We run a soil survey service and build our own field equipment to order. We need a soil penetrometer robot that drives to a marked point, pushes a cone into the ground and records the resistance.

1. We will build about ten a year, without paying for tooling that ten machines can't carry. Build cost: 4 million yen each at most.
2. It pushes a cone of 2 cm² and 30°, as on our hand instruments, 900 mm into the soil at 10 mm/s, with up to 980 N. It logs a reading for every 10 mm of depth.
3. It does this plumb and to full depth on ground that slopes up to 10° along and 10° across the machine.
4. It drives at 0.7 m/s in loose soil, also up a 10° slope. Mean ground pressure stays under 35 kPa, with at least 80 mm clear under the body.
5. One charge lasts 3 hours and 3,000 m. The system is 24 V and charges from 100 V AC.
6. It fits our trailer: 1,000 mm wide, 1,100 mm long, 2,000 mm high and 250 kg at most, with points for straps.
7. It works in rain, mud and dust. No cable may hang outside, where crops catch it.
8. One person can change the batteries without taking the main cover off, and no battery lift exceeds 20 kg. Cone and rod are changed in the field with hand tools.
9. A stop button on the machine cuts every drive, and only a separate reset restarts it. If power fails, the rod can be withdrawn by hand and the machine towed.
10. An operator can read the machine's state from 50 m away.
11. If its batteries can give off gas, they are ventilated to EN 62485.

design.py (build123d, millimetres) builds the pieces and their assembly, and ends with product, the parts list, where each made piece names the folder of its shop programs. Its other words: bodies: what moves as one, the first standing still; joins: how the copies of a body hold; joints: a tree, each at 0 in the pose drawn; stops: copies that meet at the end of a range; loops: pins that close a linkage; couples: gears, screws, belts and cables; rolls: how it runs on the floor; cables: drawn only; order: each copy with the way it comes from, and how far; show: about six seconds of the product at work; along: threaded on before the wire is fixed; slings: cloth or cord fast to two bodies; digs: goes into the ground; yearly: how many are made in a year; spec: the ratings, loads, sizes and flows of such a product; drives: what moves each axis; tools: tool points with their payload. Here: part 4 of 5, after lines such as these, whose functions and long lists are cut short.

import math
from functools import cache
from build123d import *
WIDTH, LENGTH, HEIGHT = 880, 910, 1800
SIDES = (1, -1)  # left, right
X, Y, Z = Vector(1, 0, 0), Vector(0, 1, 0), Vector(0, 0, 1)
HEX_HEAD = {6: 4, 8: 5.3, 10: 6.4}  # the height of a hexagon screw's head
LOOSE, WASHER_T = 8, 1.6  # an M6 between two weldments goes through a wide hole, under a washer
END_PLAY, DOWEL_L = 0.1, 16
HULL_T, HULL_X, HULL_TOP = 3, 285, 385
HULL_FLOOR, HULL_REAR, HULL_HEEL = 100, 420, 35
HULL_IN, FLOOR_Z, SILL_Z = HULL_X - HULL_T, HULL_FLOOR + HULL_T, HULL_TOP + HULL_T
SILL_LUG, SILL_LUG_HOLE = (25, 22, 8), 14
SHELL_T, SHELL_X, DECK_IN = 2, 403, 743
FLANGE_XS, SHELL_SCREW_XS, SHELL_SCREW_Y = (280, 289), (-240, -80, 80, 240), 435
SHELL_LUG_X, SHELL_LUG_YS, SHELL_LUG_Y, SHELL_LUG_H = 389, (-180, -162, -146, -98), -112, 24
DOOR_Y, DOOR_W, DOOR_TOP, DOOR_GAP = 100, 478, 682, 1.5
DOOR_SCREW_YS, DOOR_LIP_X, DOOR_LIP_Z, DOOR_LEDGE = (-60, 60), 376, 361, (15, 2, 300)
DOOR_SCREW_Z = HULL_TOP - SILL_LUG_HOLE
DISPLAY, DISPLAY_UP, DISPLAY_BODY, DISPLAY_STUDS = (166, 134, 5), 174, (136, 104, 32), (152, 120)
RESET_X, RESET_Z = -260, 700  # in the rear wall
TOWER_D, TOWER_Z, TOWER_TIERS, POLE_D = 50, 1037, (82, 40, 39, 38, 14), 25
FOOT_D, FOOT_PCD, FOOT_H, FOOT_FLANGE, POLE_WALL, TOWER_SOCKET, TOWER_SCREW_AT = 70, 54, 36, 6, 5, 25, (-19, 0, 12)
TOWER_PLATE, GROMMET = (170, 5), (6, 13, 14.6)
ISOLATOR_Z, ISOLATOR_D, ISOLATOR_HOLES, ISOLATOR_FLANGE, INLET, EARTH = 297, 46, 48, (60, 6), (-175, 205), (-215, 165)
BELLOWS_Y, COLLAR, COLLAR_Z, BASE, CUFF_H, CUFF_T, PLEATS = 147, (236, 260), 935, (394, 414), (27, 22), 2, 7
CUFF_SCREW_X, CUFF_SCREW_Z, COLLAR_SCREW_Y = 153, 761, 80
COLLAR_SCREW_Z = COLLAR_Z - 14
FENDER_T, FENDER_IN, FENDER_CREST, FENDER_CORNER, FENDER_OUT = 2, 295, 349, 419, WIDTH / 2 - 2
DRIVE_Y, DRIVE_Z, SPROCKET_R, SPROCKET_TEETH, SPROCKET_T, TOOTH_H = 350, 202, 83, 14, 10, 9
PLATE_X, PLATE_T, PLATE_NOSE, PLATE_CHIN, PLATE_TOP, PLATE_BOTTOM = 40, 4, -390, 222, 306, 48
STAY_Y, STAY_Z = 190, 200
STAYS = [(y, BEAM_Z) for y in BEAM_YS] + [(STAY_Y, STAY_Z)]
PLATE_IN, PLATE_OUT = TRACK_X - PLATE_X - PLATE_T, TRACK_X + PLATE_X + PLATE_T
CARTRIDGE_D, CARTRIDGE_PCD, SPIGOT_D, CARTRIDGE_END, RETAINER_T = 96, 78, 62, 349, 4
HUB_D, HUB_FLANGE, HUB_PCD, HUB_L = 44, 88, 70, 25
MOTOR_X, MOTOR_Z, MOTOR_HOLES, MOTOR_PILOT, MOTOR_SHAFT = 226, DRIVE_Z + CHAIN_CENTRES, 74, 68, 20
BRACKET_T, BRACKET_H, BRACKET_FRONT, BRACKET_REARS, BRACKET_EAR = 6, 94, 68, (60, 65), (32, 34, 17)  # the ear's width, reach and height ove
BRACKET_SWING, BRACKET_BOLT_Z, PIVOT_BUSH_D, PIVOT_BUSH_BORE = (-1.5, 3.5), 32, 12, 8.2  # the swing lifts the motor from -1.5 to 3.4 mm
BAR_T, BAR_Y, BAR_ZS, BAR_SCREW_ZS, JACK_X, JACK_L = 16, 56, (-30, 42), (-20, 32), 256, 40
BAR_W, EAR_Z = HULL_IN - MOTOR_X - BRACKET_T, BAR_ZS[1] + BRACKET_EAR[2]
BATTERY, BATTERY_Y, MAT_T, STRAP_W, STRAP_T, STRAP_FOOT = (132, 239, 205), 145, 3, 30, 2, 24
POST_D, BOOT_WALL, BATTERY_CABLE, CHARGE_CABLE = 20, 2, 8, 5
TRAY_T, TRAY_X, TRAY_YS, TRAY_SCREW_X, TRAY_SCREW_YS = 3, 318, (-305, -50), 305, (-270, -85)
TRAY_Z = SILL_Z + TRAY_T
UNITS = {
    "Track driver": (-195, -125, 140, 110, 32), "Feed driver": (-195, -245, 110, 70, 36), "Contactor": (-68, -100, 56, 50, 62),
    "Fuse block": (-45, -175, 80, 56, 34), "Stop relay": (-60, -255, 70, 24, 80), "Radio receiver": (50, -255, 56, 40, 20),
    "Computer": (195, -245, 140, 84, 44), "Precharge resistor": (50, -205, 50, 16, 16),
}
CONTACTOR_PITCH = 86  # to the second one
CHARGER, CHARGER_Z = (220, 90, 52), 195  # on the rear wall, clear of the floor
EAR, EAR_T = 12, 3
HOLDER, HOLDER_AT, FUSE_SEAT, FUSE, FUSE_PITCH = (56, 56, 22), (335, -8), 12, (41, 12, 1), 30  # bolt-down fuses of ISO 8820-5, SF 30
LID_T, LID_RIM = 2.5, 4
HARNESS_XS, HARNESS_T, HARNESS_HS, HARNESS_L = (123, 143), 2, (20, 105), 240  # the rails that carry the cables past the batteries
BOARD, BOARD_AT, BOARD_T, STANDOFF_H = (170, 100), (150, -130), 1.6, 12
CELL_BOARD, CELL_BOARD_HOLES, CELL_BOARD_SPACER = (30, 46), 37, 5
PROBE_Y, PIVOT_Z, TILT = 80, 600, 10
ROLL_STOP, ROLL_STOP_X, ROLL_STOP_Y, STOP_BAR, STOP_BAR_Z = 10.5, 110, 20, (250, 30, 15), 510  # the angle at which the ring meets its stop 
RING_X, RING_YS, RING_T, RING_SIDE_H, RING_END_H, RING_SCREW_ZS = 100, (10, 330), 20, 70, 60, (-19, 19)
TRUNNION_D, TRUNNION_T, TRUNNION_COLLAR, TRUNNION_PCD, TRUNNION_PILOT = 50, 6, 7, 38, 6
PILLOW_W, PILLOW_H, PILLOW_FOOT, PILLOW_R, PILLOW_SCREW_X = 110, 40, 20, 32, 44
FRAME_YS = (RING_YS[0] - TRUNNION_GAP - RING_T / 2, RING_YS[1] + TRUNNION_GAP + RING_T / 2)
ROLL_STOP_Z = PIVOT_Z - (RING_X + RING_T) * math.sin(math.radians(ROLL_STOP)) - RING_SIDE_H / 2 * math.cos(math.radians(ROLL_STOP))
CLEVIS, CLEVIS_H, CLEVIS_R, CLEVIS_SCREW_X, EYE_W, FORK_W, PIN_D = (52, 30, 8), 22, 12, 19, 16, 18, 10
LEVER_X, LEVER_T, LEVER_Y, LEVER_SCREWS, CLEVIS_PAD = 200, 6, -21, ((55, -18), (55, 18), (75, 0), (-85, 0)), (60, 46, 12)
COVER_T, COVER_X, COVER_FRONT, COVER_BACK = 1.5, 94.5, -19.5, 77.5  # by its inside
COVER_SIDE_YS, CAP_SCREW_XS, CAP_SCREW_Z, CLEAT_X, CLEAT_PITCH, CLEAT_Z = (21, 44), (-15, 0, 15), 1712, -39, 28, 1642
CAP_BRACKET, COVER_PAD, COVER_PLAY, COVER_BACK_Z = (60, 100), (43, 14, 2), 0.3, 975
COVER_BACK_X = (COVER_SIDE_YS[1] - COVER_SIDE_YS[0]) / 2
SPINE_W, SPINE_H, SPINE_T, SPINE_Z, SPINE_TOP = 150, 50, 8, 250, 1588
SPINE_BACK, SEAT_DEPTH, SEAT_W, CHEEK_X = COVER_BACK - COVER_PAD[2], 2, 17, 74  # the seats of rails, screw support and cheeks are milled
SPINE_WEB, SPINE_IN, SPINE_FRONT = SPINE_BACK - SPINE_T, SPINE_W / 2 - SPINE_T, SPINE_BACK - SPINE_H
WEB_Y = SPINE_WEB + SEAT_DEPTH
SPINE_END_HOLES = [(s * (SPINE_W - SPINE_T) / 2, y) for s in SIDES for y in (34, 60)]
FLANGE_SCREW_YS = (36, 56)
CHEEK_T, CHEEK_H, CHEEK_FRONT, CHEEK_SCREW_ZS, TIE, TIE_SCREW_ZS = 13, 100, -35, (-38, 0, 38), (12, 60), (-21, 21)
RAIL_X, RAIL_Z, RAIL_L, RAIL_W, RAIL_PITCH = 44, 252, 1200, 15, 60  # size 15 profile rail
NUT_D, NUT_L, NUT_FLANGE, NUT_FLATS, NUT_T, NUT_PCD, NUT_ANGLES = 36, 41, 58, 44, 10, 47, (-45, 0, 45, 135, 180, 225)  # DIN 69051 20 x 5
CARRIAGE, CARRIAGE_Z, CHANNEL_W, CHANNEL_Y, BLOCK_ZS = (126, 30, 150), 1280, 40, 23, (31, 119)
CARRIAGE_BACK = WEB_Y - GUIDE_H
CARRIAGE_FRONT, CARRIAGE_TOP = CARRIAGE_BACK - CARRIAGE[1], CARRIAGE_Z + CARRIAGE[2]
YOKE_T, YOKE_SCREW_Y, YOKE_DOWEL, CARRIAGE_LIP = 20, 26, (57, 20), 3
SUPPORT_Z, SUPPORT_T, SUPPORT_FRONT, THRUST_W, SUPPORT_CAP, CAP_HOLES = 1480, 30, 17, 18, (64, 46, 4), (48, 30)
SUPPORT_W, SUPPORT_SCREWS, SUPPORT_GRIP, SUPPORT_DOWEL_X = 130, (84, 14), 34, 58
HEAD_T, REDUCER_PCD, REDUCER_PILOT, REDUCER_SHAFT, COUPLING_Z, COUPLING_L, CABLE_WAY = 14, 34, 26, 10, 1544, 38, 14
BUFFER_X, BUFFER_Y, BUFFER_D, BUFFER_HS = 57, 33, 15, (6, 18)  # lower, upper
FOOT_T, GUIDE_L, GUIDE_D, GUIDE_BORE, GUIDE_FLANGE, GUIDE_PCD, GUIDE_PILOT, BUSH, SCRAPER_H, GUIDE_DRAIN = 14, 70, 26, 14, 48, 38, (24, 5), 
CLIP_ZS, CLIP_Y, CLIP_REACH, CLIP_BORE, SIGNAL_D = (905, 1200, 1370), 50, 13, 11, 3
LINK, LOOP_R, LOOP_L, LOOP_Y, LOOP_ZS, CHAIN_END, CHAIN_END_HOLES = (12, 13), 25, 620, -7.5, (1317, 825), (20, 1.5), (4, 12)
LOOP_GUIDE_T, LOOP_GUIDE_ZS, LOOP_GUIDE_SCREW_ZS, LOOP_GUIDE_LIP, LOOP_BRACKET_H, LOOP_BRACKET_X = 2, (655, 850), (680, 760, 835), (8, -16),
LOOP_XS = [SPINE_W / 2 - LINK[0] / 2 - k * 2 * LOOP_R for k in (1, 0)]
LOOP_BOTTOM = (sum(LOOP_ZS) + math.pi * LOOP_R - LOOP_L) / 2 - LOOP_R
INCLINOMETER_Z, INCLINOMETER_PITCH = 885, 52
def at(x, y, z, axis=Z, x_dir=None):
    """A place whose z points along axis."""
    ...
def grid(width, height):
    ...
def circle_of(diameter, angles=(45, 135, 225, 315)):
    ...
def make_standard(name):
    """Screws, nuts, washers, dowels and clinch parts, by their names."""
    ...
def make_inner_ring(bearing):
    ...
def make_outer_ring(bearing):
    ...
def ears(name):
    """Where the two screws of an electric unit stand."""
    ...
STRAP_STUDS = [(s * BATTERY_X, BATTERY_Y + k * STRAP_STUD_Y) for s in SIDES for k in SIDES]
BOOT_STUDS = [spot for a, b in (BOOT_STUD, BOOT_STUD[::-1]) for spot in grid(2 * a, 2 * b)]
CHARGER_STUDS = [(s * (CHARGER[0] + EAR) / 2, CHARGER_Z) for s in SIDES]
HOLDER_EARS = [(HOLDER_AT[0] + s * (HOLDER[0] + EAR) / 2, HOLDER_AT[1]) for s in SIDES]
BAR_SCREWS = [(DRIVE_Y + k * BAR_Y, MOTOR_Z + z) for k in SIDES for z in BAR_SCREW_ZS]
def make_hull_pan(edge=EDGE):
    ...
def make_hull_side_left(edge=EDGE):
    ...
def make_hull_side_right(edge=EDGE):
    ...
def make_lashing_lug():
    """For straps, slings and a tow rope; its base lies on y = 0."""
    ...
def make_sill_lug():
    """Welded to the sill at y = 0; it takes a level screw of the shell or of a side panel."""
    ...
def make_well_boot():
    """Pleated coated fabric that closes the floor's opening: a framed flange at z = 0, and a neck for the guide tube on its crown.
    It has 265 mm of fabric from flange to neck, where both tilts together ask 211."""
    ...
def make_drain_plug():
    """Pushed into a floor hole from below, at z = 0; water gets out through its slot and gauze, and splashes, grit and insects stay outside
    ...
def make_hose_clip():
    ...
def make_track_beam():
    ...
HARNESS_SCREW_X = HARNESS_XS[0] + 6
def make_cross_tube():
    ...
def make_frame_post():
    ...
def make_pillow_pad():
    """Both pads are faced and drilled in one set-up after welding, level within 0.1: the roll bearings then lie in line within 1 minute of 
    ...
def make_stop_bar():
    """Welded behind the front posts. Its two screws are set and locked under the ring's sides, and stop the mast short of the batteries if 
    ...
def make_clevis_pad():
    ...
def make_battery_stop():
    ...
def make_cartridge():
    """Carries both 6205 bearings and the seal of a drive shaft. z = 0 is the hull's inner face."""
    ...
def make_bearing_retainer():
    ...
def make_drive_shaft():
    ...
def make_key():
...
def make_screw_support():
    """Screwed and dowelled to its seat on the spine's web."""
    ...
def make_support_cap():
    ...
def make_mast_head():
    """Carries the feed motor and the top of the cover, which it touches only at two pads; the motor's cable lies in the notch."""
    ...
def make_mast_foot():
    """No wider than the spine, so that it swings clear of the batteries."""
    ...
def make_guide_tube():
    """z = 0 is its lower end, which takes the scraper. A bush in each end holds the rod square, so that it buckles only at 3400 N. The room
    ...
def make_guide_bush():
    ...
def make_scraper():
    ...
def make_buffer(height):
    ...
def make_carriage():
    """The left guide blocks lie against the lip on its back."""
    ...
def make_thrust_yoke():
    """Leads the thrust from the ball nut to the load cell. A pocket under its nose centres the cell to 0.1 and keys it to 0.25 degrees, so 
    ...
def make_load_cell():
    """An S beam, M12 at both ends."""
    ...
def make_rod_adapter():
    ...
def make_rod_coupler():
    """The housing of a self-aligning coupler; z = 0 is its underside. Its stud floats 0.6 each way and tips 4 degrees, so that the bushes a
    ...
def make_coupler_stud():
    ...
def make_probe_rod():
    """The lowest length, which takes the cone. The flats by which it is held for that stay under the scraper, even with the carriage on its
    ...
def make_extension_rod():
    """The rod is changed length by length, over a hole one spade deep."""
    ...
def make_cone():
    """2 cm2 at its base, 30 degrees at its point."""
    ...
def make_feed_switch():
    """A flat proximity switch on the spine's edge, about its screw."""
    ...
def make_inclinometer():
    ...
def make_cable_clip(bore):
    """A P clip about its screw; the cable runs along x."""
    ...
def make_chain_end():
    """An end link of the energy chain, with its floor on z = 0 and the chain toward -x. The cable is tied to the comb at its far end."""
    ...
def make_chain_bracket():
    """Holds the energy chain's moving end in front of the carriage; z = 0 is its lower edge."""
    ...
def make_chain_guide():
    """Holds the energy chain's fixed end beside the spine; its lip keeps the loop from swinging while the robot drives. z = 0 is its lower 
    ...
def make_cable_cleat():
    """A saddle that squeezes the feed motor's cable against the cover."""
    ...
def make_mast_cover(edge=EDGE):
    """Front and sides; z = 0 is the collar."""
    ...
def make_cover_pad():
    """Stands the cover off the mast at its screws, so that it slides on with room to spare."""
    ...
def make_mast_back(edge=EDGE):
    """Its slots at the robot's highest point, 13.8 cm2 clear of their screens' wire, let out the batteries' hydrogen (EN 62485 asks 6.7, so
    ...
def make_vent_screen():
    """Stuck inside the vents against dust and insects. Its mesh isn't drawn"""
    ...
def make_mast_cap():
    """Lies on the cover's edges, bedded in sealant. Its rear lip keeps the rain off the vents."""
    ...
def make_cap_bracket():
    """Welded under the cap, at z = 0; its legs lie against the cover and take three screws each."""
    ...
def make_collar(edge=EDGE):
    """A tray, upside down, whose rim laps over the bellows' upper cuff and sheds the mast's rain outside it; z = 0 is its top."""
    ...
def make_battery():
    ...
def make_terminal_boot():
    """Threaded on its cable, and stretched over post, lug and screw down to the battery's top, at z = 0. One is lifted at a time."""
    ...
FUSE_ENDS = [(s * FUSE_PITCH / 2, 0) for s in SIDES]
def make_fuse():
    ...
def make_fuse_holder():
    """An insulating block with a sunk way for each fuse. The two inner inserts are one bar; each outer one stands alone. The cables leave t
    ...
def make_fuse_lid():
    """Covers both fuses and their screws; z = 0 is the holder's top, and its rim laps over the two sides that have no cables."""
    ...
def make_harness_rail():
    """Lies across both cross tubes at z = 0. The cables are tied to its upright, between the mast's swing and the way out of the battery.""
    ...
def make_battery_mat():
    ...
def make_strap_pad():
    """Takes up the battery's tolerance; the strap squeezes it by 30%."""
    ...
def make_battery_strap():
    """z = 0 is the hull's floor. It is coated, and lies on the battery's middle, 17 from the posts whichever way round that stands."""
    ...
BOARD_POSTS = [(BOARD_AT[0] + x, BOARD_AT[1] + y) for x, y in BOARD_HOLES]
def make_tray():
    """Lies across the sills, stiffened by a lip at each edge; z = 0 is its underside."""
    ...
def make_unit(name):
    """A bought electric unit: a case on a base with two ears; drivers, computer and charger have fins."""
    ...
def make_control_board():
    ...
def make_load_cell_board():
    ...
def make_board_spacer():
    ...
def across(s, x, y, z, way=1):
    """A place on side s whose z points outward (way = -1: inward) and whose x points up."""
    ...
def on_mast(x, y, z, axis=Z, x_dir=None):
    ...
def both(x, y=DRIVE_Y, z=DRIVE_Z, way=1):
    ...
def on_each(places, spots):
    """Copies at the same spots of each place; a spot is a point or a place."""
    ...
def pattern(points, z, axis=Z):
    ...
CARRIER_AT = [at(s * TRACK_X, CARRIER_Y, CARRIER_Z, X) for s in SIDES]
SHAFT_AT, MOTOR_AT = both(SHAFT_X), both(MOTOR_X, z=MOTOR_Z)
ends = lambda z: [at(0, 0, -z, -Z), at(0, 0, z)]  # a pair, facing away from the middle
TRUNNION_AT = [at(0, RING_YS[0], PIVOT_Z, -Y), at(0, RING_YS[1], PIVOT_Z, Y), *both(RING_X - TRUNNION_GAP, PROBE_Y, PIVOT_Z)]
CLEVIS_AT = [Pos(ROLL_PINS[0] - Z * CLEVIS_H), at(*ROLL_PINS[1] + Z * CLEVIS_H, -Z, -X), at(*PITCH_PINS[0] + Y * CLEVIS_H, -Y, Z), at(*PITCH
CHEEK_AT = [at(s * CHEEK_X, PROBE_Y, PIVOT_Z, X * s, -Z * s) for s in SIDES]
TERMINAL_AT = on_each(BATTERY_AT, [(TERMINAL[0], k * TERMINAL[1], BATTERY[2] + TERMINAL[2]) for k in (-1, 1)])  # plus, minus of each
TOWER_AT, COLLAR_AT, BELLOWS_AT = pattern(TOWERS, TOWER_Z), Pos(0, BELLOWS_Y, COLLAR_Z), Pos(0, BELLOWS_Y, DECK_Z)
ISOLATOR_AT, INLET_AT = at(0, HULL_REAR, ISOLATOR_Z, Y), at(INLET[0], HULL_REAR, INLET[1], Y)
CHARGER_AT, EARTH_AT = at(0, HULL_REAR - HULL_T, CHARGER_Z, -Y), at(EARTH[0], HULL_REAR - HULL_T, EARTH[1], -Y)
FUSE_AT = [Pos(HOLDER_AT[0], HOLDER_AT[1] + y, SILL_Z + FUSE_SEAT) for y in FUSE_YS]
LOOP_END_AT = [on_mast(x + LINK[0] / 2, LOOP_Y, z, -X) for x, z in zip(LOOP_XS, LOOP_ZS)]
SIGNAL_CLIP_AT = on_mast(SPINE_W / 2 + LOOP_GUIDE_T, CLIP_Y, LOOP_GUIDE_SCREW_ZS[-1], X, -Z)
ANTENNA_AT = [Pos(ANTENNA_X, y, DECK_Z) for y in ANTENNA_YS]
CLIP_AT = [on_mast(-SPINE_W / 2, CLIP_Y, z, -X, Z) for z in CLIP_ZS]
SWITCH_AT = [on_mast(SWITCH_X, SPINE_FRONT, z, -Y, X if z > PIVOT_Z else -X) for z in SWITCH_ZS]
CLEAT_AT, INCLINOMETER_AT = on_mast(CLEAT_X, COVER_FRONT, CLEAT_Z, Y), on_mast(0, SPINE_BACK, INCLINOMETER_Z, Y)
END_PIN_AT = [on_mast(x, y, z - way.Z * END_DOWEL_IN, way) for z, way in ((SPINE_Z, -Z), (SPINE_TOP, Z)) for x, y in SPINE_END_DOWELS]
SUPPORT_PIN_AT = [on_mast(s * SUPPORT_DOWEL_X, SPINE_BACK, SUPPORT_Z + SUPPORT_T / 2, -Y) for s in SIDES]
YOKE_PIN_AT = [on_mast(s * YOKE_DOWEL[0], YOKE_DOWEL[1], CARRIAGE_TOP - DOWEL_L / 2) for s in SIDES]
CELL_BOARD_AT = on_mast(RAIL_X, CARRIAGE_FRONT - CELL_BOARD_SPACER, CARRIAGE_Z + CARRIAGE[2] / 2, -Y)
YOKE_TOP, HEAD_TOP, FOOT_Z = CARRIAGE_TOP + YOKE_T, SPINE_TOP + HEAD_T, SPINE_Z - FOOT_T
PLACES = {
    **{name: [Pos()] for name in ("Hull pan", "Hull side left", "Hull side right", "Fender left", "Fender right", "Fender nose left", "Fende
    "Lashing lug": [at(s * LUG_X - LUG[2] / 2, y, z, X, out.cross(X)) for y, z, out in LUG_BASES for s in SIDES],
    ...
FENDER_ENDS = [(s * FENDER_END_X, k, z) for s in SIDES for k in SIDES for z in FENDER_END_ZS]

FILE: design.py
CUFF_SPOTS = [at(s * CUFF_SCREW_X, BELLOWS_Y + k * BASE[1] / 2, CUFF_SCREW_Z, Y * k) for k in (-1, 1) for s in SIDES]
COLLAR_SPOTS = [across(s, COLLAR[0] / 2, BELLOWS_Y + k * COLLAR_SCREW_Y, COLLAR_SCREW_Z) for s in SIDES for k in SIDES]
CAP_SPOTS = [on_mast(x, y, CAP_SCREW_Z, way) for y, way in ((COVER_FRONT - COVER_T, -Y), (COVER_BACK + COVER_T, Y)) for x in CAP_SCREW_XS]
WASHER_SPOTS = {
    "Shell front": both(SHELL_LUG_X + SHELL_T, SHELL_LUG_Y, SILL_Z + SILL_LUG_HOLE),
    "Shell rear": [at(x, SHELL_SCREW_Y, HULL_TOP - HULL_T, -Z) for x in SHELL_SCREW_XS],
    "Panel": [across(s, DOOR_LIP_X + SHELL_T, DOOR_Y + y, DOOR_SCREW_Z) for s in SIDES for y in DOOR_SCREW_YS],
    "Tray": [Pos(s * TRAY_SCREW_X, y, TRAY_Z) for s in SIDES for y in TRAY_SCREW_YS],
}
behind = lambda places, depth: on_each(places, [at(0, 0, -depth, -Z)])  # the nut that takes a screw, `depth` under its head
BRACKET_SPOTS = both(MOTOR_X, DRIVE_Y - BAR_Y, MOTOR_Z + BRACKET_BOLT_Z, -1)
JACK_SPOTS = [Pos(s * JACK_X, DRIVE_Y - BAR_Y, MOTOR_Z) for s in SIDES]

# Whatever has no nut with a nylon ring goes in with medium threadlocker, and so do the idlers' sleeves. What is undone in service goes without: the terminals,
# the screws of side panels and fuse lid, the bracket bolts, the jack and stop screws (which have lock nuts), the rod's lengths and the cone.
HARDWARE = {
    **{f"{name} washer": ("ISO7089 M6", places) for name, places in WASHER_SPOTS.items()},
    **{f"{name} screw": ("ISO4017 M6x12", on_each(places, [(0, 0, WASHER_T)])) for name, places in WASHER_SPOTS.items()},
    "Strap stud": ("STUD M6x16", pattern(STRAP_STUDS, HULL_FLOOR)),
    "Strap nut": ("ISO10511 M6", pattern(STRAP_STUDS, FLOOR_Z + STRAP_T)),
    "Charger stud": ("STUD M4x12", [at(x, HULL_REAR, z, -Y) for x, z in CHARGER_STUDS]),
    "Charger nut": ("ISO10511 M4", [at(x, HULL_REAR - HULL_T - EAR_T, z, -Y) for x, z in CHARGER_STUDS]),
    "Earth stud": ("STUD M4x12", [EARTH_AT * Pos(0, 0, -HULL_T)]),  # the coat is masked round it
    "Earth nut": ("ISO10511 M4", [EARTH_AT * Pos(0, 0, 0.8)]),
    "Main switch screw": ("ISO7380 M4x12", on_each([ISOLATOR_AT], pattern(grid(ISOLATOR_HOLES, ISOLATOR_HOLES), ISOLATOR_FLANGE[1]))),
    "Boot stud": ("STUD M4x12", on_each(PLACES["Well boot"], pattern(BOOT_STUDS, -HULL_T))),
    "Boot nut": ("ISO10511 M4", on_each(PLACES["Well boot"], pattern(BOOT_STUDS, CUFF_T))),
    "Retainer screw": ("ISO4762 M8x20", on_each(PLACES["Bearing retainer"], pattern(circle_of(CARTRIDGE_PCD), RETAINER_T))),
    "Cartridge screw": ("ISO4762 M8x20", on_each(both(PLATE_IN), pattern(circle_of(CARTRIDGE_PCD), PLATE_T))),
    "Shaft screw": ("ISO4017 M8x20", on_each(PLACES["End washer"], [(0, 0, 4)])),
    "Sprocket screw": ("ISO4762 M8x20", on_each(PLACES["Sprocket"], pattern(circle_of(HUB_PCD), SPROCKET_T))),
    "Motor screw": ("ISO4762 M8x20", on_each(MOTOR_AT, pattern(grid(MOTOR_HOLES, MOTOR_HOLES), BRACKET_T))),
    "Pinion screw": ("ISO4026 M6x6", on_each(PLACES["Pinion"], [at(MOTOR_SHAFT / 2 + 2.5 + 6, 0, 16, X)])),
    "Bar screw": ("ISO4017 M8x16", [across(s, HULL_X, y, z) for s in SIDES for y, z in BAR_SCREWS]),
    "Bracket washer": ("ISO7089 M8", BRACKET_SPOTS),
    "Bracket bolt": ("ISO4017 M8x20", on_each(BRACKET_SPOTS, [(0, 0, WASHER_T)])),
    "Pivot washer": ("ISO7089 M8", on_each(PLACES["Pivot bush"], [(0, 0, PIVOT_BUSH_L)])),
    "Pivot bolt": ("ISO4017 M8x20", on_each(PLACES["Pivot bush"], [(0, 0, PIVOT_BUSH_L + WASHER_T)])),
    "Jack screw": (f"ISO4017 M6x{JACK_L}", on_each(JACK_SPOTS, [(0, 0, BAR_ZS[1] + JACK_L)])),
    "Jack nut": ("ISO4032 M6", on_each(JACK_SPOTS, [(0, 0, EAR_Z + BRACKET_T)])),
    "Axle screw": ("ISO4017 M8x16", on_each(PLACES["Roller axle"], ends(PLATE_X + PLATE_T))),
    "Carrier screw": ("ISO4017 M8x16", on_each(CARRIER_AT, ends(PLATE_X + PLATE_T))),
    "Beam bolt": ("ISO4017 M10x100", [across(s, PLATE_OUT, y, z) for s in SIDES for y, z in STAYS]),
    "Stay nut": ("ISO10511 M10", both(PLATE_IN, STAY_Y, STAY_Z, -1)),
    "Tension screw": ("ISO4017 M8x70", on_each(PLACES["Tension block"], [at(0, 0, 0, -Z, Y)])),
    "Fender wall screw": ("ISO4762 M6x20", on_each(PLACES["Fender spacer"], [(0, 0, FENDER_IN + FENDER_T - HULL_X)])),
    "Fender post screw": ("ISO7380 M5x12", behind(PLACES["Fender post"], PLATE_T)),
    "Fender side screw": ("ISO7380 M5x10", on_each(PLACES["Fender post"], [(0, 0, WIDTH / 2 - PLATE_OUT)])),
    "Fender end screw": ("ISO7380 M4x8", [at(x, k * LENGTH / 2, z, Y * k) for x, k, z in FENDER_ENDS]),
    "Cuff screw": ("ISO7380 M4x8", CUFF_SPOTS),
    "Collar screw": ("ISO7380 M4x8", COLLAR_SPOTS),
    "Tower screw": ("ISO4762 M5x16", on_each(PLACES["Tower foot"], pattern(FOOT_HOLES, FOOT_FLANGE))),
    "Pole screw": ("ISO4026 M5x8", on_each(PLACES["Tower foot"], [at(POLE_D / 2 + 8, 0, 24, X)])),
    "Tower body screw": ("ISO7380 M3x12", on_each(TOWER_AT, [at(*TOWER_SCREW_AT, -X)])),
    "Display nut": ("ISO10511 M4", on_each([DISPLAY_AT], pattern(grid(*DISPLAY_STUDS), -SHELL_T, -Z))),
    "Antenna nut": ("ISO4035 M12", behind(ANTENNA_AT, SHELL_T)),
    "Pillow screw": ("ISO4762 M8x35", [Pos(s * PILLOW_SCREW_X, y, PIVOT_Z - PILLOW_H + PILLOW_FOOT) for y in FRAME_YS for s in SIDES]),
    "Roll stop screw": ("ISO4017 M8x30", [Pos(s * ROLL_STOP_X, ROLL_STOP_Y, ROLL_STOP_Z - HEX_HEAD[8]) for s in SIDES]),
    "Roll stop nut": ("ISO4032 M8", [Pos(s * ROLL_STOP_X, ROLL_STOP_Y, STOP_BAR_Z + STOP_BAR[2]) for s in SIDES]),
    "Ring screw": ("ISO4762 M8x35", [across(s, RING_X + RING_T, y + k * RING_T / 2, PIVOT_Z + z) for y, k in zip(RING_YS, SIDES) for s in SIDES for z in RING_SCREW_ZS]),
    "Trunnion screw": ("ISO4762 M5x16", on_each(TRUNNION_AT, pattern(circle_of(TRUNNION_PCD), TRUNNION_T))),
    "Cheek screw": ("ISO4762 M6x20", on_each(CHEEK_AT, [(z, y, CHEEK_T) for y in FLANGE_SCREW_YS for z in CHEEK_SCREW_ZS])),
    "Tie screw": ("ISO4762 M6x25", on_each(CHEEK_AT, [(z, CHEEK_FRONT + TIE[0] / 2, CHEEK_T) for z in TIE_SCREW_ZS])),
    "Lever screw": ("ISO4017 M8x20", [at(x, RING_YS[0] - LEVER_T, PIVOT_Z + z, -Y) for x, z in LEVER_SCREWS]),
    "Clevis screw": ("ISO7380 M6x16", on_each(CLEVIS_AT, [(s * CLEVIS_SCREW_X, 0, CLEVIS[2]) for s in SIDES])),
    "Rail screw": ("ISO4762 M4x16", on_each(PLACES["Rail"], [at(0, 5.3 - RAIL_W, z, -Y) for z in RAIL_HOLE_ZS])),
    "Block screw": ("ISO4762 M4x25", [on_mast(x, CARRIAGE_BACK - 20.5, CARRIAGE_Z + z, -Y) for x, z in BLOCK_SCREWS]),
    "Nut screw": ("ISO4762 M6x25", on_each(PLACES["Ball nut"], pattern(circle_of(NUT_PCD, NUT_ANGLES), NUT_T))),
    "Yoke screw": ("ISO4762 M8x25", [on_mast(s * RAIL_X, YOKE_SCREW_Y, YOKE_TOP - 8.5) for s in SIDES]),
    "Load cell screw": ("ISO4762 M12x30", [on_mast(0, 0, YOKE_TOP)]),
    "Support screw": ("ISO4762 M6x40", [on_mast(x, WEB_Y - SUPPORT_GRIP, SUPPORT_Z + z, -Y) for x, z in SUPPORT_SCREW_AT]),
    "Support dowel": ("ISO2338 6x16", SUPPORT_PIN_AT[::2]),
    "End dowel": ("ISO2338 4x16", END_PIN_AT[::2]),
    "Yoke dowel": ("ISO2338 4x16", YOKE_PIN_AT[::2]),
    "Support cap screw": ("ISO4762 M5x16", on_each(PLACES["Support cap"], pattern(grid(*CAP_HOLES), SUPPORT_CAP[2]))),
    "Coupling screw": ("ISO4026 M5x6", on_each(PLACES["Coupling"], [at(0, -flat - 6, z, -Y) for flat, z in zip((5.5, 4.5), COUPLING_SET_ZS)])),
    "Reducer screw": ("ISO4762 M4x20", on_each(PLACES["Feed motor"], pattern(circle_of(REDUCER_PCD), -HEAD_T, -Z))),
    "Head screw": ("ISO4762 M4x20", [on_mast(x, y, HEAD_TOP) for x, y in SPINE_END_HOLES]),
    "Foot screw": ("ISO4762 M4x20", [on_mast(x, y, FOOT_Z, -Z) for x, y in SPINE_END_HOLES]),
    "Guide screw": ("ISO4762 M4x12", [on_mast(x, y, FOOT_Z - 6, -Z) for x, y in circle_of(GUIDE_PCD)]),
    "Switch screw": ("ISO4762 M3x12", on_each(SWITCH_AT, [(0, 0, SWITCH_T)])),
    "Inclinometer screw": ("ISO4762 M4x10", on_each([INCLINOMETER_AT], [(s * INCLINOMETER_PITCH / 2, 0, EAR_T) for s in SIDES])),
    "Clip screw": ("ISO7380 M4x8", on_each(CLIP_AT, [(0, 0, 2)])),
    "Signal clip screw": ("ISO7380 M4x12", [SIGNAL_CLIP_AT * Pos(0, 0, 2)]),
    "Chain guide screw": ("ISO7380 M4x10", [on_mast(SPINE_W / 2 + LOOP_GUIDE_T, CLIP_Y, z, X) for z in LOOP_GUIDE_SCREW_ZS[:-1]]),
    "Chain bracket screw": ("ISO7380 M3x8", [on_mast(LOOP_BRACKET_X, CARRIAGE_FRONT - LOOP_GUIDE_T, LOOP_ZS[0] + z, -Y) for z in CHAIN_END_HOLES]),
    "Chain end screw": ("ISO7380 M3x6", on_each(LOOP_END_AT, [(x, 0, CHAIN_END[1]) for x in CHAIN_END_HOLES])),
    "Cleat screw": ("ISO7380 M4x10", on_each([CLEAT_AT], [at(s * CLEAT_PITCH / 2, 0, -COVER_T, -Z) for s in SIDES])),
    "Cover screw": ("ISO7380 M4x12", [across(s, COVER_X + COVER_T, PROBE_Y + y, SPINE_TOP + HEAD_T / 2) for s in SIDES for y in COVER_SIDE_YS]),
    "Back screw": ("ISO7380 M5x10", [on_mast(s * COVER_BACK_X, COVER_BACK + COVER_T, COVER_BACK_Z, Y) for s in SIDES]),
    "Cap screw": ("ISO7380 M4x8", CAP_SPOTS),
    "Fuse screw": ("ISO7380 M5x8", on_each(FUSE_AT, pattern(FUSE_ENDS, FUSE[2]))),
    "Lid screw": ("ISO7380 M4x10", on_each(PLACES["Fuse lid"], [(0, 0, LID_T)])),
    "Holder screw": ("ISO4762 M4x10", pattern(HOLDER_EARS, SILL_Z + EAR_T)),
    "Harness screw": ("ISO7380 M4x8", [Pos(s * HARNESS_SCREW_X, y, HULL_TOP + HARNESS_T) for s in SIDES for y in FRAME_YS]),
    "Terminal screw": ("ISO4017 M6x10", TERMINAL_AT),
    "Unit screw": ("ISO4762 M4x10", [Pos(x, y, TRAY_Z + EAR_T) for name in UNITS for x, y in ears(name)]),
    "Board standoff": ("STANDOFF M3x12", pattern(BOARD_POSTS, SILL_Z)),
    "Board screw": ("ISO7380 M3x6", pattern(BOARD_POSTS, SILL_Z + STANDOFF_H + BOARD_T)),
    "Cell board screw": ("ISO7380 M3x12", on_each(PLACES["Board spacer"], [(0, 0, CELL_BOARD_SPACER + BOARD_T)])),
}
spots = lambda name: HARDWARE[name][1]
# Clinch nuts: size, the screws that they take, how far under the head, and the sheets that hold them
CLINCHED = {
    "Fender wall nut": (6, "Fender wall screw", FENDER_IN + FENDER_T - HULL_IN, ["Hull side left-1", "Hull side right-1"]),
    "Fender end nut": (4, "Fender end screw", 2 * FENDER_T, ["Fender wall-1", "Fender wall-2"]),
    "Shell rear nut": (6, "Shell rear screw", WASHER_T + SHELL_T + HULL_T, ["Shell top-1"]),
    "Tray nut": (6, "Tray screw", WASHER_T + TRAY_T + HULL_T, ["Hull side left-1", "Hull side right-1"]),
    "Unit nut": (4, "Unit screw", EAR_T + TRAY_T, ["Tray-1"]),
    "Main switch nut": (4, "Main switch screw", ISOLATOR_FLANGE[1] + HULL_T, ["Hull pan-1"]),
    "Holder nut": (4, "Holder screw", EAR_T + HULL_T, ["Hull side left-1"]),
    "Tower nut": (5, "Tower screw", FOOT_FLANGE + SHELL_T + TOWER_PLATE[1], ["Tower plate-1", "Tower plate-2"]),
    "Cuff nut": (4, "Cuff screw", CUFF_T + SHELL_T, ["Coaming half-1", "Coaming half-2"]),
    "Cap nut": (4, "Cap screw", 2 * COVER_T, ["Cap bracket-1"]),
}
HARDWARE |= {name: (f"CLINCH M{d}", behind(spots(screw), depth)) for name, (d, screw, depth, _) in CLINCHED.items()}
PLACES |= {name: places for name, (_, places) in HARDWARE.items()}


def placed(name, piece):
    return [place * piece for place in PLACES[name]]


def standard(name):
    return placed(name, make_standard(HARDWARE[name][0]))


def every(*names):
    return [f"{name}-{n + 1}" for name in names for n in range(len(PLACES[name]))]


def share(k, parts, *names):
    """The k-th of so many equal shares of each piece's copies: share(0, 2, ...) is the left side's."""
    return [copy for name in names for n, copy in enumerate(every(name)) if n * parts // len(PLACES[name]) == k]


if __name__ == "__main__":
    assembly = Compound(children=[
        *placed("Hull pan", make_hull_pan()),  # Hull pan
        *placed("Hull side left", make_hull_side_left()),  # Hull side left
        *placed("Hull side right", make_hull_side_right()),  # Hull side right
        *placed("Fender left", make_fender_left()),  # Fender left
        *placed("Fender right", make_fender_right()),  # Fender right
        *placed("Fender nose left", make_fender_nose_left()),  # Fender nose left
        *placed("Fender nose right", make_fender_nose_right()),  # Fender nose right
        *placed("Shell front", make_shell_front()),  # Shell front
        *placed("Shell top", make_shell_top()),  # Shell top
        *placed("Shell side left", make_shell_side_left()),  # Shell side left
        *placed("Shell side right", make_shell_side_right()),  # Shell side right
        *placed("Lashing lug", make_lashing_lug()),  # Lashing lug
        *placed("Sill lug", make_sill_lug()),  # Sill lug
        *placed("Well boot", make_well_boot()),  # Well boot
        *placed("Drain plug", make_drain_plug()),  # Drain plug
        *placed("Hose clip", make_hose_clip()),  # Hose clip
        *placed("Track beam", make_track_beam()),  # Track beam
        *placed("Cross tube", make_cross_tube()),  # Cross tube
        *placed("Frame post", make_frame_post()),  # Frame post
        *placed("Pillow pad", make_pillow_pad()),  # Pillow pad
        *placed("Stop bar", make_stop_bar()),  # Stop bar
        *placed("Clevis pad", make_clevis_pad()),  # Clevis pad
        *placed("Battery stop", make_battery_stop()),  # Battery stop
        *placed("Cartridge", make_cartridge()),  # Cartridge
        *placed("Bearing retainer", make_bearing_retainer()),  # Bearing retainer
        *placed("Drive shaft", make_drive_shaft()),  # Drive shaft
        *placed("Drive bearing inner", make_inner_ring("6205")),  # Drive bearing inner
        *placed("Drive bearing outer", make_outer_ring("6205")),  # Drive bearing outer
        *placed("Seal sleeve", make_seal_sleeve()),  # Seal sleeve
        *placed("Shaft seal", make_shaft_seal()),  # Shaft seal
        *placed("Key", make_key()),  # Key
        *placed("End washer", make_end_washer()),  # End washer
        *placed("Sprocket hub", make_sprocket_hub()),  # Sprocket hub
        *placed("Sprocket", make_sprocket()),  # Sprocket
        *placed("Chain wheel", make_chain_wheel()),  # Chain wheel
        *placed("Pinion", make_pinion()),  # Pinion
        *placed("Chain", make_chain()),  # Chain
        *placed("Track motor", make_track_motor()),  # Track motor
        *placed("Track motor shaft", make_track_motor_shaft()),  # Track motor shaft
        *placed("Motor bracket", make_motor_bracket()),  # Motor bracket
        *placed("Motor bracket right", make_motor_bracket_right()),  # Motor bracket right
        *placed("Pivot bush", make_pivot_bush()),  # Pivot bush
        *placed("Motor bar", make_motor_bar()),  # Motor bar
        *placed("Inner plate", make_inner_plate()),  # Inner plate
        *placed("Outer plate", make_outer_plate()),  # Outer plate
        *placed("Plate spacer", make_plate_spacer()),  # Plate spacer
        *placed("Roller", make_roller()),  # Roller
        *placed("Idler axle", make_idler_axle()),  # Idler axle
        *placed("Roller axle", make_roller_axle()),  # Roller axle
        *placed("Wheel bearing inner", make_inner_ring("6204")),  # Wheel bearing inner
        *placed("Wheel bearing outer", make_outer_ring("6204")),  # Wheel bearing outer
        *placed("Axle spacer", make_axle_spacer()),  # Axle spacer
        *placed("Wheel seal", make_wheel_seal()),  # Wheel seal
        *placed("Idler sleeve", make_idler_sleeve()),  # Idler sleeve
        *placed("Idler O-ring", make_o_ring()),  # Idler O-ring
        *placed("Carrier roller", make_carrier_roller()),  # Carrier roller
        *placed("Carrier axle", make_carrier_axle()),  # Carrier axle
        *placed("Carrier bearing inner", make_inner_ring("6002")),  # Carrier bearing inner
        *placed("Carrier bearing outer", make_outer_ring("6002")),  # Carrier bearing outer
        *placed("Carrier seal", make_carrier_seal()),  # Carrier seal
        *placed("Carrier spacer", make_carrier_spacer()),  # Carrier spacer
        *placed("Tension block", make_tension_block()),  # Tension block
        *placed("Track", make_track()),  # Track
        *placed("Fender wall", make_fender_wall()),  # Fender wall
        *placed("Fender spacer", make_fender_spacer()),  # Fender spacer
        *placed("Fender post", make_fender_post()),  # Fender post
        *placed("Console", make_console()),  # Console

        *placed("Console cheek", make_console_cheek()),  # Console cheek
        *placed("Side panel", make_side_panel()),  # Side panel
        *placed("Panel tongue", make_panel_tongue()),  # Panel tongue
        *placed("Panel ledge", make_panel_ledge()),  # Panel ledge
        *placed("Panel rib", make_panel_rib()),  # Panel rib
        *placed("Shell lug", make_shell_lug()),  # Shell lug
        *placed("Panel jamb", make_panel_jamb()),  # Panel jamb
        *placed("Jamb spacer", make_jamb_spacer()),  # Jamb spacer
        *placed("Panel gasket", make_panel_gasket()),  # Panel gasket
        *placed("Coaming half", make_coaming_half()),  # Coaming half
        *placed("Bellows", make_bellows()),  # Bellows
        *placed("Tower foot", make_tower_foot()),  # Tower foot
        *placed("Tower plate", make_tower_plate()),  # Tower plate
        *placed("Grommet", make_grommet()),  # Grommet
        *placed("Tower pole", make_tower_pole()),  # Tower pole
        *placed("Tower body", make_tower_body()),  # Tower body
        *placed("Green lamp", make_tower_tier(1)),  # Green lamp
        *placed("Amber lamp", make_tower_tier(2)),  # Amber lamp
        *placed("Red lamp", make_tower_tier(3)),  # Red lamp
        *placed("Tower cap", make_tower_tier(4)),  # Tower cap
        *placed("Display", make_display()),  # Display
        *placed("Display glass", make_display_glass()),  # Display glass
        *placed("Stop plate", make_stop_plate()),  # Stop plate
        *placed("Stop button", make_stop_button()),  # Stop button
        *placed("Stop knob", make_stop_knob()),  # Stop knob
        *placed("Reset button", make_reset_button()),  # Reset button
        *placed("Main switch", make_main_switch()),  # Main switch
        *placed("Charging inlet", make_charging_inlet()),  # Charging inlet
        *placed("Earth lug", make_earth_lug()),  # Earth lug
        *placed("Panel nut", make_panel_nut()),  # Panel nut
        *placed("Position antenna", make_antenna(90)),  # Position antenna
        *placed("Radio antenna", make_antenna(56)),  # Radio antenna
        *placed("Pillow block", make_pillow_block()),  # Pillow block
        *placed("Ring side", make_ring_side()),  # Ring side
        *placed("Ring front", make_ring_front()),  # Ring front
        *placed("Ring rear", make_ring_rear()),  # Ring rear
        *placed("Trunnion", make_trunnion()),  # Trunnion
        *placed("Pivot bearing inner", make_inner_ring("6204")),  # Pivot bearing inner
        *placed("Pivot bearing outer", make_outer_ring("6204")),  # Pivot bearing outer
        *placed("Cradle cheek", make_cradle_cheek()),  # Cradle cheek
        *placed("Cradle tie", make_cradle_tie()),  # Cradle tie
        *placed("Roll lever", make_roll_lever()),  # Roll lever
        *placed("Clevis", make_clevis()),  # Clevis
        *placed("Clevis pin", make_clevis_pin()),  # Clevis pin
        *placed("Pin clip", make_pin_clip()),  # Pin clip
        *placed("Actuator", make_actuator()),  # Actuator
        *placed("Actuator rod", make_actuator_rod()),  # Actuator rod
        *placed("Spine", make_spine()),  # Spine
        *placed("Rail", make_rail()),  # Rail
        *placed("Guide block", make_guide_block()),  # Guide block
        *placed("Ball screw", make_ball_screw()),  # Ball screw
        *placed("Ball nut", make_ball_nut()),  # Ball nut
        *placed("Thrust bearing inner", make_thrust_inner_ring()),  # Thrust bearing inner
        *placed("Thrust bearing outer", make_thrust_outer_ring()),  # Thrust bearing outer
        *placed("Foot bearing inner", make_inner_ring("6002")),  # Foot bearing inner
        *placed("Foot bearing outer", make_outer_ring("6002")),  # Foot bearing outer
        *placed("Circlip", make_circlip()),  # Circlip
        *placed("Lock nut", make_lock_nut()),  # Lock nut
        *placed("Coupling", make_coupling()),  # Coupling
        *placed("Feed motor", make_feed_motor()),  # Feed motor
        *placed("Feed motor shaft", make_feed_motor_shaft()),  # Feed motor shaft
        *placed("Screw support", make_screw_support()),  # Screw support
        *placed("Support cap", make_support_cap()),  # Support cap
        *placed("Mast head", make_mast_head()),  # Mast head
        *placed("Mast foot", make_mast_foot()),  # Mast foot
        *placed("Guide tube", make_guide_tube()),  # Guide tube
        *placed("Guide bush", make_guide_bush()),  # Guide bush
        *placed("Scraper", make_scraper()),  # Scraper
        *placed("Lower buffer", make_buffer(BUFFER_HS[0])),  # Lower buffer
        *placed("Upper buffer", make_buffer(BUFFER_HS[1])),  # Upper buffer
        *placed("Carriage", make_carriage()),  # Carriage
        *placed("Thrust yoke", make_thrust_yoke()),  # Thrust yoke
        *placed("Load cell", make_load_cell()),  # Load cell
        *placed("Rod adapter", make_rod_adapter()),  # Rod adapter
        *placed("Rod coupler", make_rod_coupler()),  # Rod coupler
        *placed("Coupler stud", make_coupler_stud()),  # Coupler stud
        *placed("Probe rod", make_probe_rod()),  # Probe rod
        *placed("Extension rod", make_extension_rod()),  # Extension rod
        *placed("Cone", make_cone()),  # Cone
        *placed("Feed switch", make_feed_switch()),  # Feed switch
        *placed("Inclinometer", make_inclinometer()),  # Inclinometer
        *placed("Cable clip", make_cable_clip(CLIP_BORE)),  # Cable clip
        *placed("Signal clip", make_cable_clip(SIGNAL_D)),  # Signal clip
        *placed("Energy chain end", make_chain_end()),  # Energy chain end
        *placed("Chain bracket", make_chain_bracket()),  # Chain bracket
        *placed("Chain guide", make_chain_guide()),  # Chain guide
        *placed("Cable cleat", make_cable_cleat()),  # Cable cleat
        *placed("Mast cover", make_mast_cover()),  # Mast cover
        *placed("Mast back", make_mast_back()),  # Mast back
        *placed("Vent screen", make_vent_screen()),  # Vent screen
        *placed("Cover pad", make_cover_pad()),  # Cover pad
        *placed("Mast cap", make_mast_cap()),  # Mast cap
        *placed("Cap bracket", make_cap_bracket()),  # Cap bracket
        *placed("Collar", make_collar()),  # Collar
        *placed("Battery", make_battery()),  # Battery
        *placed("Plus boot", make_terminal_boot()),  # Plus boot
        *placed("Minus boot", make_terminal_boot()),  # Minus boot
        *placed("Fuse holder", make_fuse_holder()),  # Fuse holder
        *placed("Fuse lid", make_fuse_lid()),  # Fuse lid
        *placed("Main fuse", make_fuse()),  # Main fuse
        *placed("Charge fuse", make_fuse()),  # Charge fuse
        *placed("Harness rail", make_harness_rail()),  # Harness rail
        *placed("Battery mat", make_battery_mat()),  # Battery mat
        *placed("Strap pad", make_strap_pad()),  # Strap pad
        *placed("Battery strap", make_battery_strap()),  # Battery strap
        *placed("Tray", make_tray()),  # Tray
        *placed("Track driver", make_unit("Track driver")),  # Track driver
        *placed("Feed driver", make_unit("Feed driver")),  # Feed driver
        *placed("Contactor", make_unit("Contactor")),  # Contactor
        *placed("Precharge resistor", make_unit("Precharge resistor")),  # Precharge resistor
        *placed("Fuse block", make_unit("Fuse block")),  # Fuse block
        *placed("Stop relay", make_unit("Stop relay")),  # Stop relay
        *placed("Radio receiver", make_unit("Radio receiver")),  # Radio receiver
        *placed("Computer", make_unit("Computer")),  # Computer
        *placed("Charger", make_unit("Charger")),  # Charger
        *placed("Control board", make_control_board()),  # Control board
        *placed("Load cell board", make_load_cell_board()),  # Load cell board
        *placed("Board spacer", make_board_spacer()),  # Board spacer
        *standard("Shell front washer"),  # Shell front washer
        *standard("Shell rear washer"),  # Shell rear washer
        *standard("Panel washer"),  # Panel washer
        *standard("Tray washer"),  # Tray washer
        *standard("Shell front screw"),  # Shell front screw
        *standard("Shell rear screw"),  # Shell rear screw
        *standard("Panel screw"),  # Panel screw
        *standard("Tray screw"),  # Tray screw
        *standard("Strap stud"),  # Strap stud
        *standard("Strap nut"),  # Strap nut
        *standard("Charger stud"),  # Charger stud
        *standard("Charger nut"),  # Charger nut
        *standard("Earth stud"),  # Earth stud
        *standard("Earth nut"),  # Earth nut
        *standard("Main switch screw"),  # Main switch screw
        *standard("Boot stud"),  # Boot stud
        *standard("Retainer screw"),  # Retainer screw
        *standard("Cartridge screw"),  # Cartridge screw
        *standard("Shaft screw"),  # Shaft screw
        *standard("Sprocket screw"),  # Sprocket screw
        *standard("Motor screw"),  # Motor screw
        *standard("Pinion screw"),  # Pinion screw
        *standard("Bracket bolt"),  # Bracket bolt
        *standard("Bracket washer"),  # Bracket washer
        *standard("Pivot washer"),  # Pivot washer
        *standard("Pivot bolt"),  # Pivot bolt
        *standard("Bar screw"),  # Bar screw
        *standard("Jack screw"),  # Jack screw
        *standard("Jack nut"),  # Jack nut
        *standard("Axle screw"),  # Axle screw
        *standard("Carrier screw"),  # Carrier screw
        *standard("Beam bolt"),  # Beam bolt
        *standard("Stay nut"),  # Stay nut
        *standard("Tension screw"),  # Tension screw
        *standard("Fender wall screw"),  # Fender wall screw
        *standard("Fender post screw"),  # Fender post screw
        *standard("Fender side screw"),  # Fender side screw
        *standard("Fender end screw"),  # Fender end screw
        *standard("Cuff screw"),  # Cuff screw
        *standard("Collar screw"),  # Collar screw
        *standard("Tower screw"),  # Tower screw
        *standard("Pole screw"),  # Pole screw
        *standard("Tower body screw"),  # Tower body screw
        *standard("Display nut"),  # Display nut
        *standard("Antenna nut"),  # Antenna nut
        *standard("Pillow screw"),  # Pillow screw
        *standard("Roll stop screw"),  # Roll stop screw
        *standard("Roll stop nut"),  # Roll stop nut
        *standard("Ring screw"),  # Ring screw
        *standard("Trunnion screw"),  # Trunnion screw
        *standard("Cheek screw"),  # Cheek screw
        *standard("Tie screw"),  # Tie screw
        *standard("Lever screw"),  # Lever screw
        *standard("Clevis screw"),  # Clevis screw
        *standard("Rail screw"),  # Rail screw
        *standard("Block screw"),  # Block screw
        *standard("Nut screw"),  # Nut screw
        *standard("Yoke screw"),  # Yoke screw
        *standard("Load cell screw"),  # Load cell screw
        *standard("Support screw"),  # Support screw
        *standard("Support dowel"),  # Support dowel
        *standard("End dowel"),  # End dowel
        *standard("Yoke dowel"),  # Yoke dowel
        *placed("Diamond pin", make_diamond_pin(4, DOWEL_L / 2)),  # Diamond pin
        *placed("Support diamond pin", make_diamond_pin(6, SPINE_BACK - WEB_Y)),  # Support diamond pin
        *standard("Support cap screw"),  # Support cap screw
        *standard("Coupling screw"),  # Coupling screw
        *standard("Reducer screw"),  # Reducer screw
        *standard("Head screw"),  # Head screw
        *standard("Foot screw"),  # Foot screw
        *standard("Guide screw"),  # Guide screw
        *standard("Switch screw"),  # Switch screw
        *standard("Inclinometer screw"),  # Inclinometer screw
        *standard("Clip screw"),  # Clip screw
        *standard("Signal clip screw"),  # Signal clip screw
        *standard("Chain guide screw"),  # Chain guide screw
        *standard("Chain bracket screw"),  # Chain bracket screw
        *standard("Chain end screw"),  # Chain end screw
        *standard("Cleat screw"),  # Cleat screw
        *standard("Cover screw"),  # Cover screw
        *standard("Back screw"),  # Back screw
        *standard("Cap screw"),  # Cap screw
        *standard("Fuse screw"),  # Fuse screw
        *standard("Lid screw"),  # Lid screw
        *standard("Holder screw"),  # Holder screw
        *standard("Holder nut"),  # Holder nut
        *standard("Harness screw"),  # Harness screw
        *standard("Terminal screw"),  # Terminal screw
        *standard("Unit screw"),  # Unit screw
        *standard("Board standoff"),  # Board standoff
        *standard("Board screw"),  # Board screw
        *standard("Cell board screw"),  # Cell board screw
        *standard("Fender wall nut"),  # Fender wall nut
        *standard("Fender end nut"),  # Fender end nut
        *standard("Shell rear nut"),  # Shell rear nut
        *standard("Tray nut"),  # Tray nut
        *standard("Unit nut"),  # Unit nut
        *standard("Main switch nut"),  # Main switch nut
        *standard("Boot nut"),  # Boot nut
        *standard("Tower nut"),  # Tower nut
        *standard("Cuff nut"),  # Cuff nut
        *standard("Cap nut"),  # Cap nut
    ])


# ---------------------------------------------------------------- cables; none is shown
def cable(d, colour, *route):
    """A cable through corner points, each rounded to a radius of 3.5 diameters or to its fourth number. A body's name holds for the points after it."""
    body, corners = "chassis", []
    for item in route:
        if isinstance(item, str):
            body = item
        else:
            x, y, z, radius = (*item, 3.5 * d)[:4]
            corners.append((body, Vector(x, y, z), radius))
    ways = [(b - a).normalized() for (_, a, _), (_, b, _) in zip(corners, corners[1:])]
    through = [(*corners[0][:2], ways[0])]
    for (body, point, radius), come, go in zip(corners[1:], ways, ways[1:]):
        back = radius * math.tan(math.radians(come.get_angle(go)) / 2)
        through += [(body, point - come * back, come), (body, point + go * back, go)] if back > 0.5 else [(body, point, go)]
    through.append((*corners[-1][:2], ways[-1]))
    through = [spot for spot, before in zip(through, [None, *through]) if not before or (spot[1] - before[1]).length > 0.01]
    return {"d": d, "finish": f"{colour} rubber", "through": [[body, list(point), list(way)] for body, point, way in through]}


def down_to(name, x, y, z):
    """The last two corners of a cable that comes down from the height z to a terminal on top of a unit or the control board."""
    at_x, at_y, *_, height = UNITS.get(name) or (*BOARD_AT, STANDOFF_H + BOARD_T - TRAY_T)
    return [(at_x + x, at_y + y, z), (at_x + x, at_y + y, TRAY_Z + height)]


def up_from(name, x, y, z):
    return down_to(name, x, y, z)[::-1]


def jumper(d, colour, z, start, end):
    return cable(d, colour, *up_from(*start, z), *down_to(*end, z))


def to_board(plug, z, aside=0):
    x, y = BOARD_PLUGS[plug]
    return down_to("Control board", x + aside, y, z)


def to_fuse(way, end, reach):
    """The last two corners of a cable that comes in level from `reach` away, through its notch, to the inner (end = -1) or outer screw of the main (way = 0) or the charge fuse."""
    x, y, seat_z = FUSE_AT[way].position
    return [(x + end * out, y, seat_z + FUSE[2] + BATTERY_CABLE / 2) for out in (reach, FUSE_PITCH / 2)]


def along_rail(s, d, z, y_in, y_out):
    """A cable's run on the harness rail of side s, at the height z."""
    return [(s * (HARNESS_XS[1] - HARNESS_T - d / 2), y, z) for y in (y_in, y_out)]


def gimbal_loop(x, y, d, z, y_out):
    """From the mast's back down through the ring, into a half turn that takes up the tilt, and forward along the rail."""
    s, x_low, turn = math.copysign(1, x), math.copysign(min(abs(x), HARNESS_XS[1] - 8 * d), x), 226 + 3 * d
    return [(x, y, PIVOT_Z + 70), (x, y, PIVOT_Z), "chassis", (x_low, y + (PIVOT_Z - z) / (2 * d), z), (x_low, turn, z), *along_rail(s, d, z, turn, y_out)]


def point(place, x, y, z):
    return (place * Pos(x, y, z)).position


CELL_BOARD_PLUGS = {"cell": (-6, 9), "link": (-6, -11)}
BOARD_PLUGS = {"supply": (-66, -38), "tilt supply": (-76, -16), "roll": (32, 40), "pitch": (62, 40), "tower": (76, 8), "switches": (-8, 40), "load cell": (-34, 40), "inclinometer": (-60, 40),
               "coils": (-76, 27), "drives": (-76, 8), "stop": (-34, -40), "radio": (-4, -40), "computer": (30, -40)}
POSTS = [tuple(point(place, 0, 0, 4)) for place in TERMINAL_AT]  # left plus and minus, right plus and minus
STUD_Y, INLET_Y, SWITCH_Y, CLEAT_Y = HULL_REAR - 52, HULL_REAR - 36, PROBE_Y + SPINE_FRONT - SWITCH_T / 2, PROBE_Y + COVER_FRONT + 4
MAST_SIDE_X, MAST_SIDE_Y, SIGNAL_X = SPINE_W / 2 + CLIP_BORE / 2 + 1.5, PROBE_Y + CLIP_Y - CLIP_REACH, SPINE_W / 2 + LOOP_GUIDE_T + SIGNAL_D / 2 + 1.5
CHARGER_Y, CHARGER_X, SOCKET_Y, EARTH_Y = HULL_REAR - HULL_T - CHARGER[2], CHARGER[0] / 2 - 6, DRIVE_Y - 50, HULL_REAR - HULL_T - 2.2
LOOP_ENDS = [(x, PROBE_Y + LOOP_Y, z) for x, z in zip(LOOP_XS, LOOP_ZS)]
LOOP = ["carriage", LOOP_ENDS[0], "mast", *[(x, y, LOOP_BOTTOM, LOOP_R) for x, y, _ in LOOP_ENDS], LOOP_ENDS[1]]
LINK_PLUG = point(CELL_BOARD_AT, *CELL_BOARD_PLUGS["link"], BOARD_T)
FUSE_IN, FUSE_OUT, CHARGE_IN = to_fuse(0, -1, 52), to_fuse(0, 1, 56), to_fuse(1, 1, 48)


def over(spot, z):
    return (*spot[:2], z)


def from_charger(d, z, y, lane, y_out):
    """From a gland of the charger, up in front of the left motor and forward along the left rail."""
    return [(CHARGER_X, CHARGER_Y, z), (CHARGER_X + 9, y, z), (CHARGER_X + 9, y, lane), *along_rail(1, d, lane, y - 30, y_out)]


# Rails
#   24 V battery, 80 A: two batteries in series > fuse holder's input > main fuse (80 A) > main switch > fuse block and minus bus (16 mm2).
#   24 V charging, 10 A: charger > charge fuse (30 A, 4 mm2) > fuse holder's input, on the battery's side of the main switch; its minus goes to the minus bus.
#       So it charges with the switch off, and then nothing else is live. It takes 100 V AC from the inlet through its own fuse; the inlet's earth goes to the hull's stud and to the charger.
#   24 V drives, 80 A peak (it drives or probes, never both): first bus > two contactors in series > track driver (2 x 20 A, 2 x 40 A peak; on the main fuse) and second bus > feed driver (5 A, 15 A peak;
#       15 A fuse) and the control board's tilt bridges (2 x 2 A; 5 A fuse).
#   24 V logic, 3 A: first bus > stop relay, computer (which feeds the display) and control board (a 3 A fuse each).
#   5 V, 1 A: made on the control board, for its controller, the potentiometers, the load cell board and the radio receiver.
# Loads
#   Track motors and their brakes: track driver, motor cables. Their encoders: track driver, encoder cables.
#   Feed motor, brake and encoder: feed driver, one hybrid cable up the mast.
#   Tilt actuators, with potentiometers and end switches: control board, one cable each.
#   Load cell > load cell board > energy chain > control board. Feed switches, inclinometer (CAN) and signal towers: control board.
#   Stop button: both contacts go to the stop relay. Two of its outputs feed one contactor's coil each, and the third the enable of both drivers; the drives lose power and the brakes fall in.
#   Reset button: in series with both contactors' mirror contacts in the relay's feedback loop. Pulling out the knob starts nothing, and a welded contactor blocks the reset.
#   Contactor coils (0.2 A each): the control board switches their minus, so it drops them on the radio's stop, on a lost link or when its own controller resets.
#   Precharge: the first contactor charges the drivers through 10 ohm (2.5 A); the main one shorts that once the board reads the drive rail above 90% and no longer rising.
#   Charger's inhibit contact: in series with the stop button's first contact. It opens while the cord is live, so the robot can't drive off on it.
# Only a battery's own two leads lie in its way out through the side panel.
CABLES = [
    cable(BATTERY_CABLE, "black", POSTS[1], over(POSTS[1], 360), over(POSTS[2], 360), POSTS[2]),  # battery link
    cable(BATTERY_CABLE, "red", POSTS[0], over(POSTS[0], FUSE_IN[0][2]), *FUSE_IN),  # battery to fuse holder
    cable(BATTERY_CABLE, "red", *FUSE_OUT[::-1], over(FUSE_OUT[0], 476), *along_rail(1, 8, 476, 14, 315), (0, 315, 476), (0, 315, ISOLATOR_Z + 12), (0, STUD_Y, ISOLATOR_Z + 12)),  # fuse to switch
    cable(8, "red", (0, STUD_Y, ISOLATOR_Z - 12), (0, 290, ISOLATOR_Z - 12), (0, 290, 485), *along_rail(-1, 8, 485, 290, 15), (-110, -50, 520), *down_to("Fuse block", -35, -5, 520)),  # switch to fuse block
    cable(BATTERY_CABLE, "black", POSTS[3], over(POSTS[3], 505), *down_to("Fuse block", -30, 20, 505)),  # minus bus
    jumper(8, "red", 482, ("Fuse block", 10, 22), ("Contactor", CONTACTOR_PITCH + 18, 0)),  # first bus to the first contactor
    jumper(8, "red", 490, ("Contactor", CONTACTOR_PITCH - 12, 12), ("Contactor", 16, 12)),  # on to the main contactor
    jumper(8, "red", 490, ("Contactor", -10, 15), ("Track driver", 58, 40)),
    jumper(8, "black", 462, ("Fuse block", -15, 5), ("Track driver", 62, -45)),
    jumper(8, "red", 490, ("Contactor", 0, 2), ("Fuse block", -23, -8)),  # to the second bus
    jumper(4, "red", 501, ("Contactor", 16, 2), ("Precharge resistor", -18, 0)),  # two cores, across the main contactor
    jumper(5, "red", 478, ("Fuse block", -10, -22), ("Feed driver", 48, 20)),
    jumper(5, "black", 450, ("Fuse block", -15, -10), ("Feed driver", 48, 0)),
    jumper(5, "black", 478, ("Fuse block", 30, 22), ("Control board", *BOARD_PLUGS["tilt supply"])),  # two cores
    jumper(5, "black", 450, ("Fuse block", 30, 10), ("Control board", *BOARD_PLUGS["supply"])),
    jumper(5, "black", 462, ("Fuse block", 30, -10), ("Computer", -62, 25)),
    jumper(4, "black", 490, ("Fuse block", 15, -20), ("Stop relay", 25, 0)),
    jumper(4, "black", 505, ("Stop relay", 4, 6), ("Contactor", 6, -18)),  # coil's plus and mirror contact
    jumper(4, "black", 512, ("Stop relay", 14, 6), ("Contactor", CONTACTOR_PITCH - 18, -18)),
    jumper(3, "black", 470, ("Contactor", 18, -18), ("Control board", BOARD_PLUGS["coils"][0], BOARD_PLUGS["coils"][1] - 1.5)),  # coil's minus
    jumper(3, "black", 466, ("Contactor", CONTACTOR_PITCH + 20, 18), ("Control board", BOARD_PLUGS["coils"][0], BOARD_PLUGS["coils"][1] + 1.5)),
    jumper(4, "yellow", 490, ("Stop relay", -30, -7), ("Feed driver", 48, -17)),  # enable
    jumper(4, "yellow", 445, ("Feed driver", -20, 28), ("Track driver", -20, -48)),
    cable(4, "yellow", point(RESET_AT, 0, 0, -40), (RESET_X, -150, RESET_Z), (RESET_X, -248, 590), *down_to("Stop relay", -12, 7, 590)),  # reset
    jumper(4, "grey", 498, ("Stop relay", 10, -6), ("Control board", *BOARD_PLUGS["stop"])),
    jumper(4, "grey", 435, ("Radio receiver", 18, 10), ("Control board", *BOARD_PLUGS["radio"])),
    jumper(4, "grey", 455, ("Computer", -20, 35), ("Control board", *BOARD_PLUGS["computer"])),
    jumper(4, "grey", 535, ("Control board", *BOARD_PLUGS["drives"]), ("Track driver", 62, 0)),  # CAN
    jumper(4, "grey", 445, ("Track driver", 20, -48), ("Feed driver", 20, 28)),
    cable(5, "yellow", point(STOP_AT, 0, 0, -44), point(STOP_AT, 0, 0, -90), (-80, -255, 560), *down_to("Stop relay", -20, 0, 520)[1:]),
    cable(6, "grey", point(DISPLAY_AT, 40, 0, -DISPLAY_BODY[2]), point(DISPLAY_AT, 40, 0, -90), *down_to("Computer", -62, 0, 540)),
    cable(7, "black", (INLET[0], INLET_Y, INLET[1]), (INLET[0], 335, INLET[1]), (-CHARGER_X, 335, INLET[1]), (-CHARGER_X, CHARGER_Y, INLET[1])),  # mains: live, neutral, earth
    cable(3, "green", (INLET[0] - 6, INLET_Y, INLET[1]), (INLET[0] - 6, 368, INLET[1]), (EARTH[0], 368, INLET[1]), (EARTH[0], EARTH_Y, INLET[1]), (EARTH[0], EARTH_Y, EARTH[1] + 18)),  # earth
    cable(CHARGE_CABLE, "red", *from_charger(5, CHARGER_Z + 20, 297, 466, 15), (260, 15, 466), (300, CHARGE_IN[0][1], 466), over(CHARGE_IN[0], 466), *CHARGE_IN),  # charger to charge fuse
    cable(5, "black", *from_charger(5, CHARGER_Z - 20, 281, 453, 10), (60, -60, 492), *down_to("Fuse block", 15, 0, 492)),  # charger to minus bus
    cable(4, "grey", *from_charger(4, CHARGER_Z, 289, 459, 10), (100, -60, 546), *down_to("Stop relay", -30, 0, 546)),  # drive inhibit
    # Each track motor has a cable for its phases and brake, and one for its encoder
    *[cable(d, colour, (x, SOCKET_Y, MOTOR_Z), (x, y, MOTOR_Z), *[(rise, y, MOTOR_Z)] * (x > 0), (rise, y, z), *along_rail(-1, d, z, y - 50, 15), *down_to("Track driver", end, 48, z))
      for d, colour, x, y, rise, z, end in ((5, "grey", -101, 276, -101, 441, 6), (8, "orange", -86, 270, -86, 451, -16), (5, "grey", 101, 251, -68, 459, -38), (8, "orange", 86, 263, -50, 467, -60))],
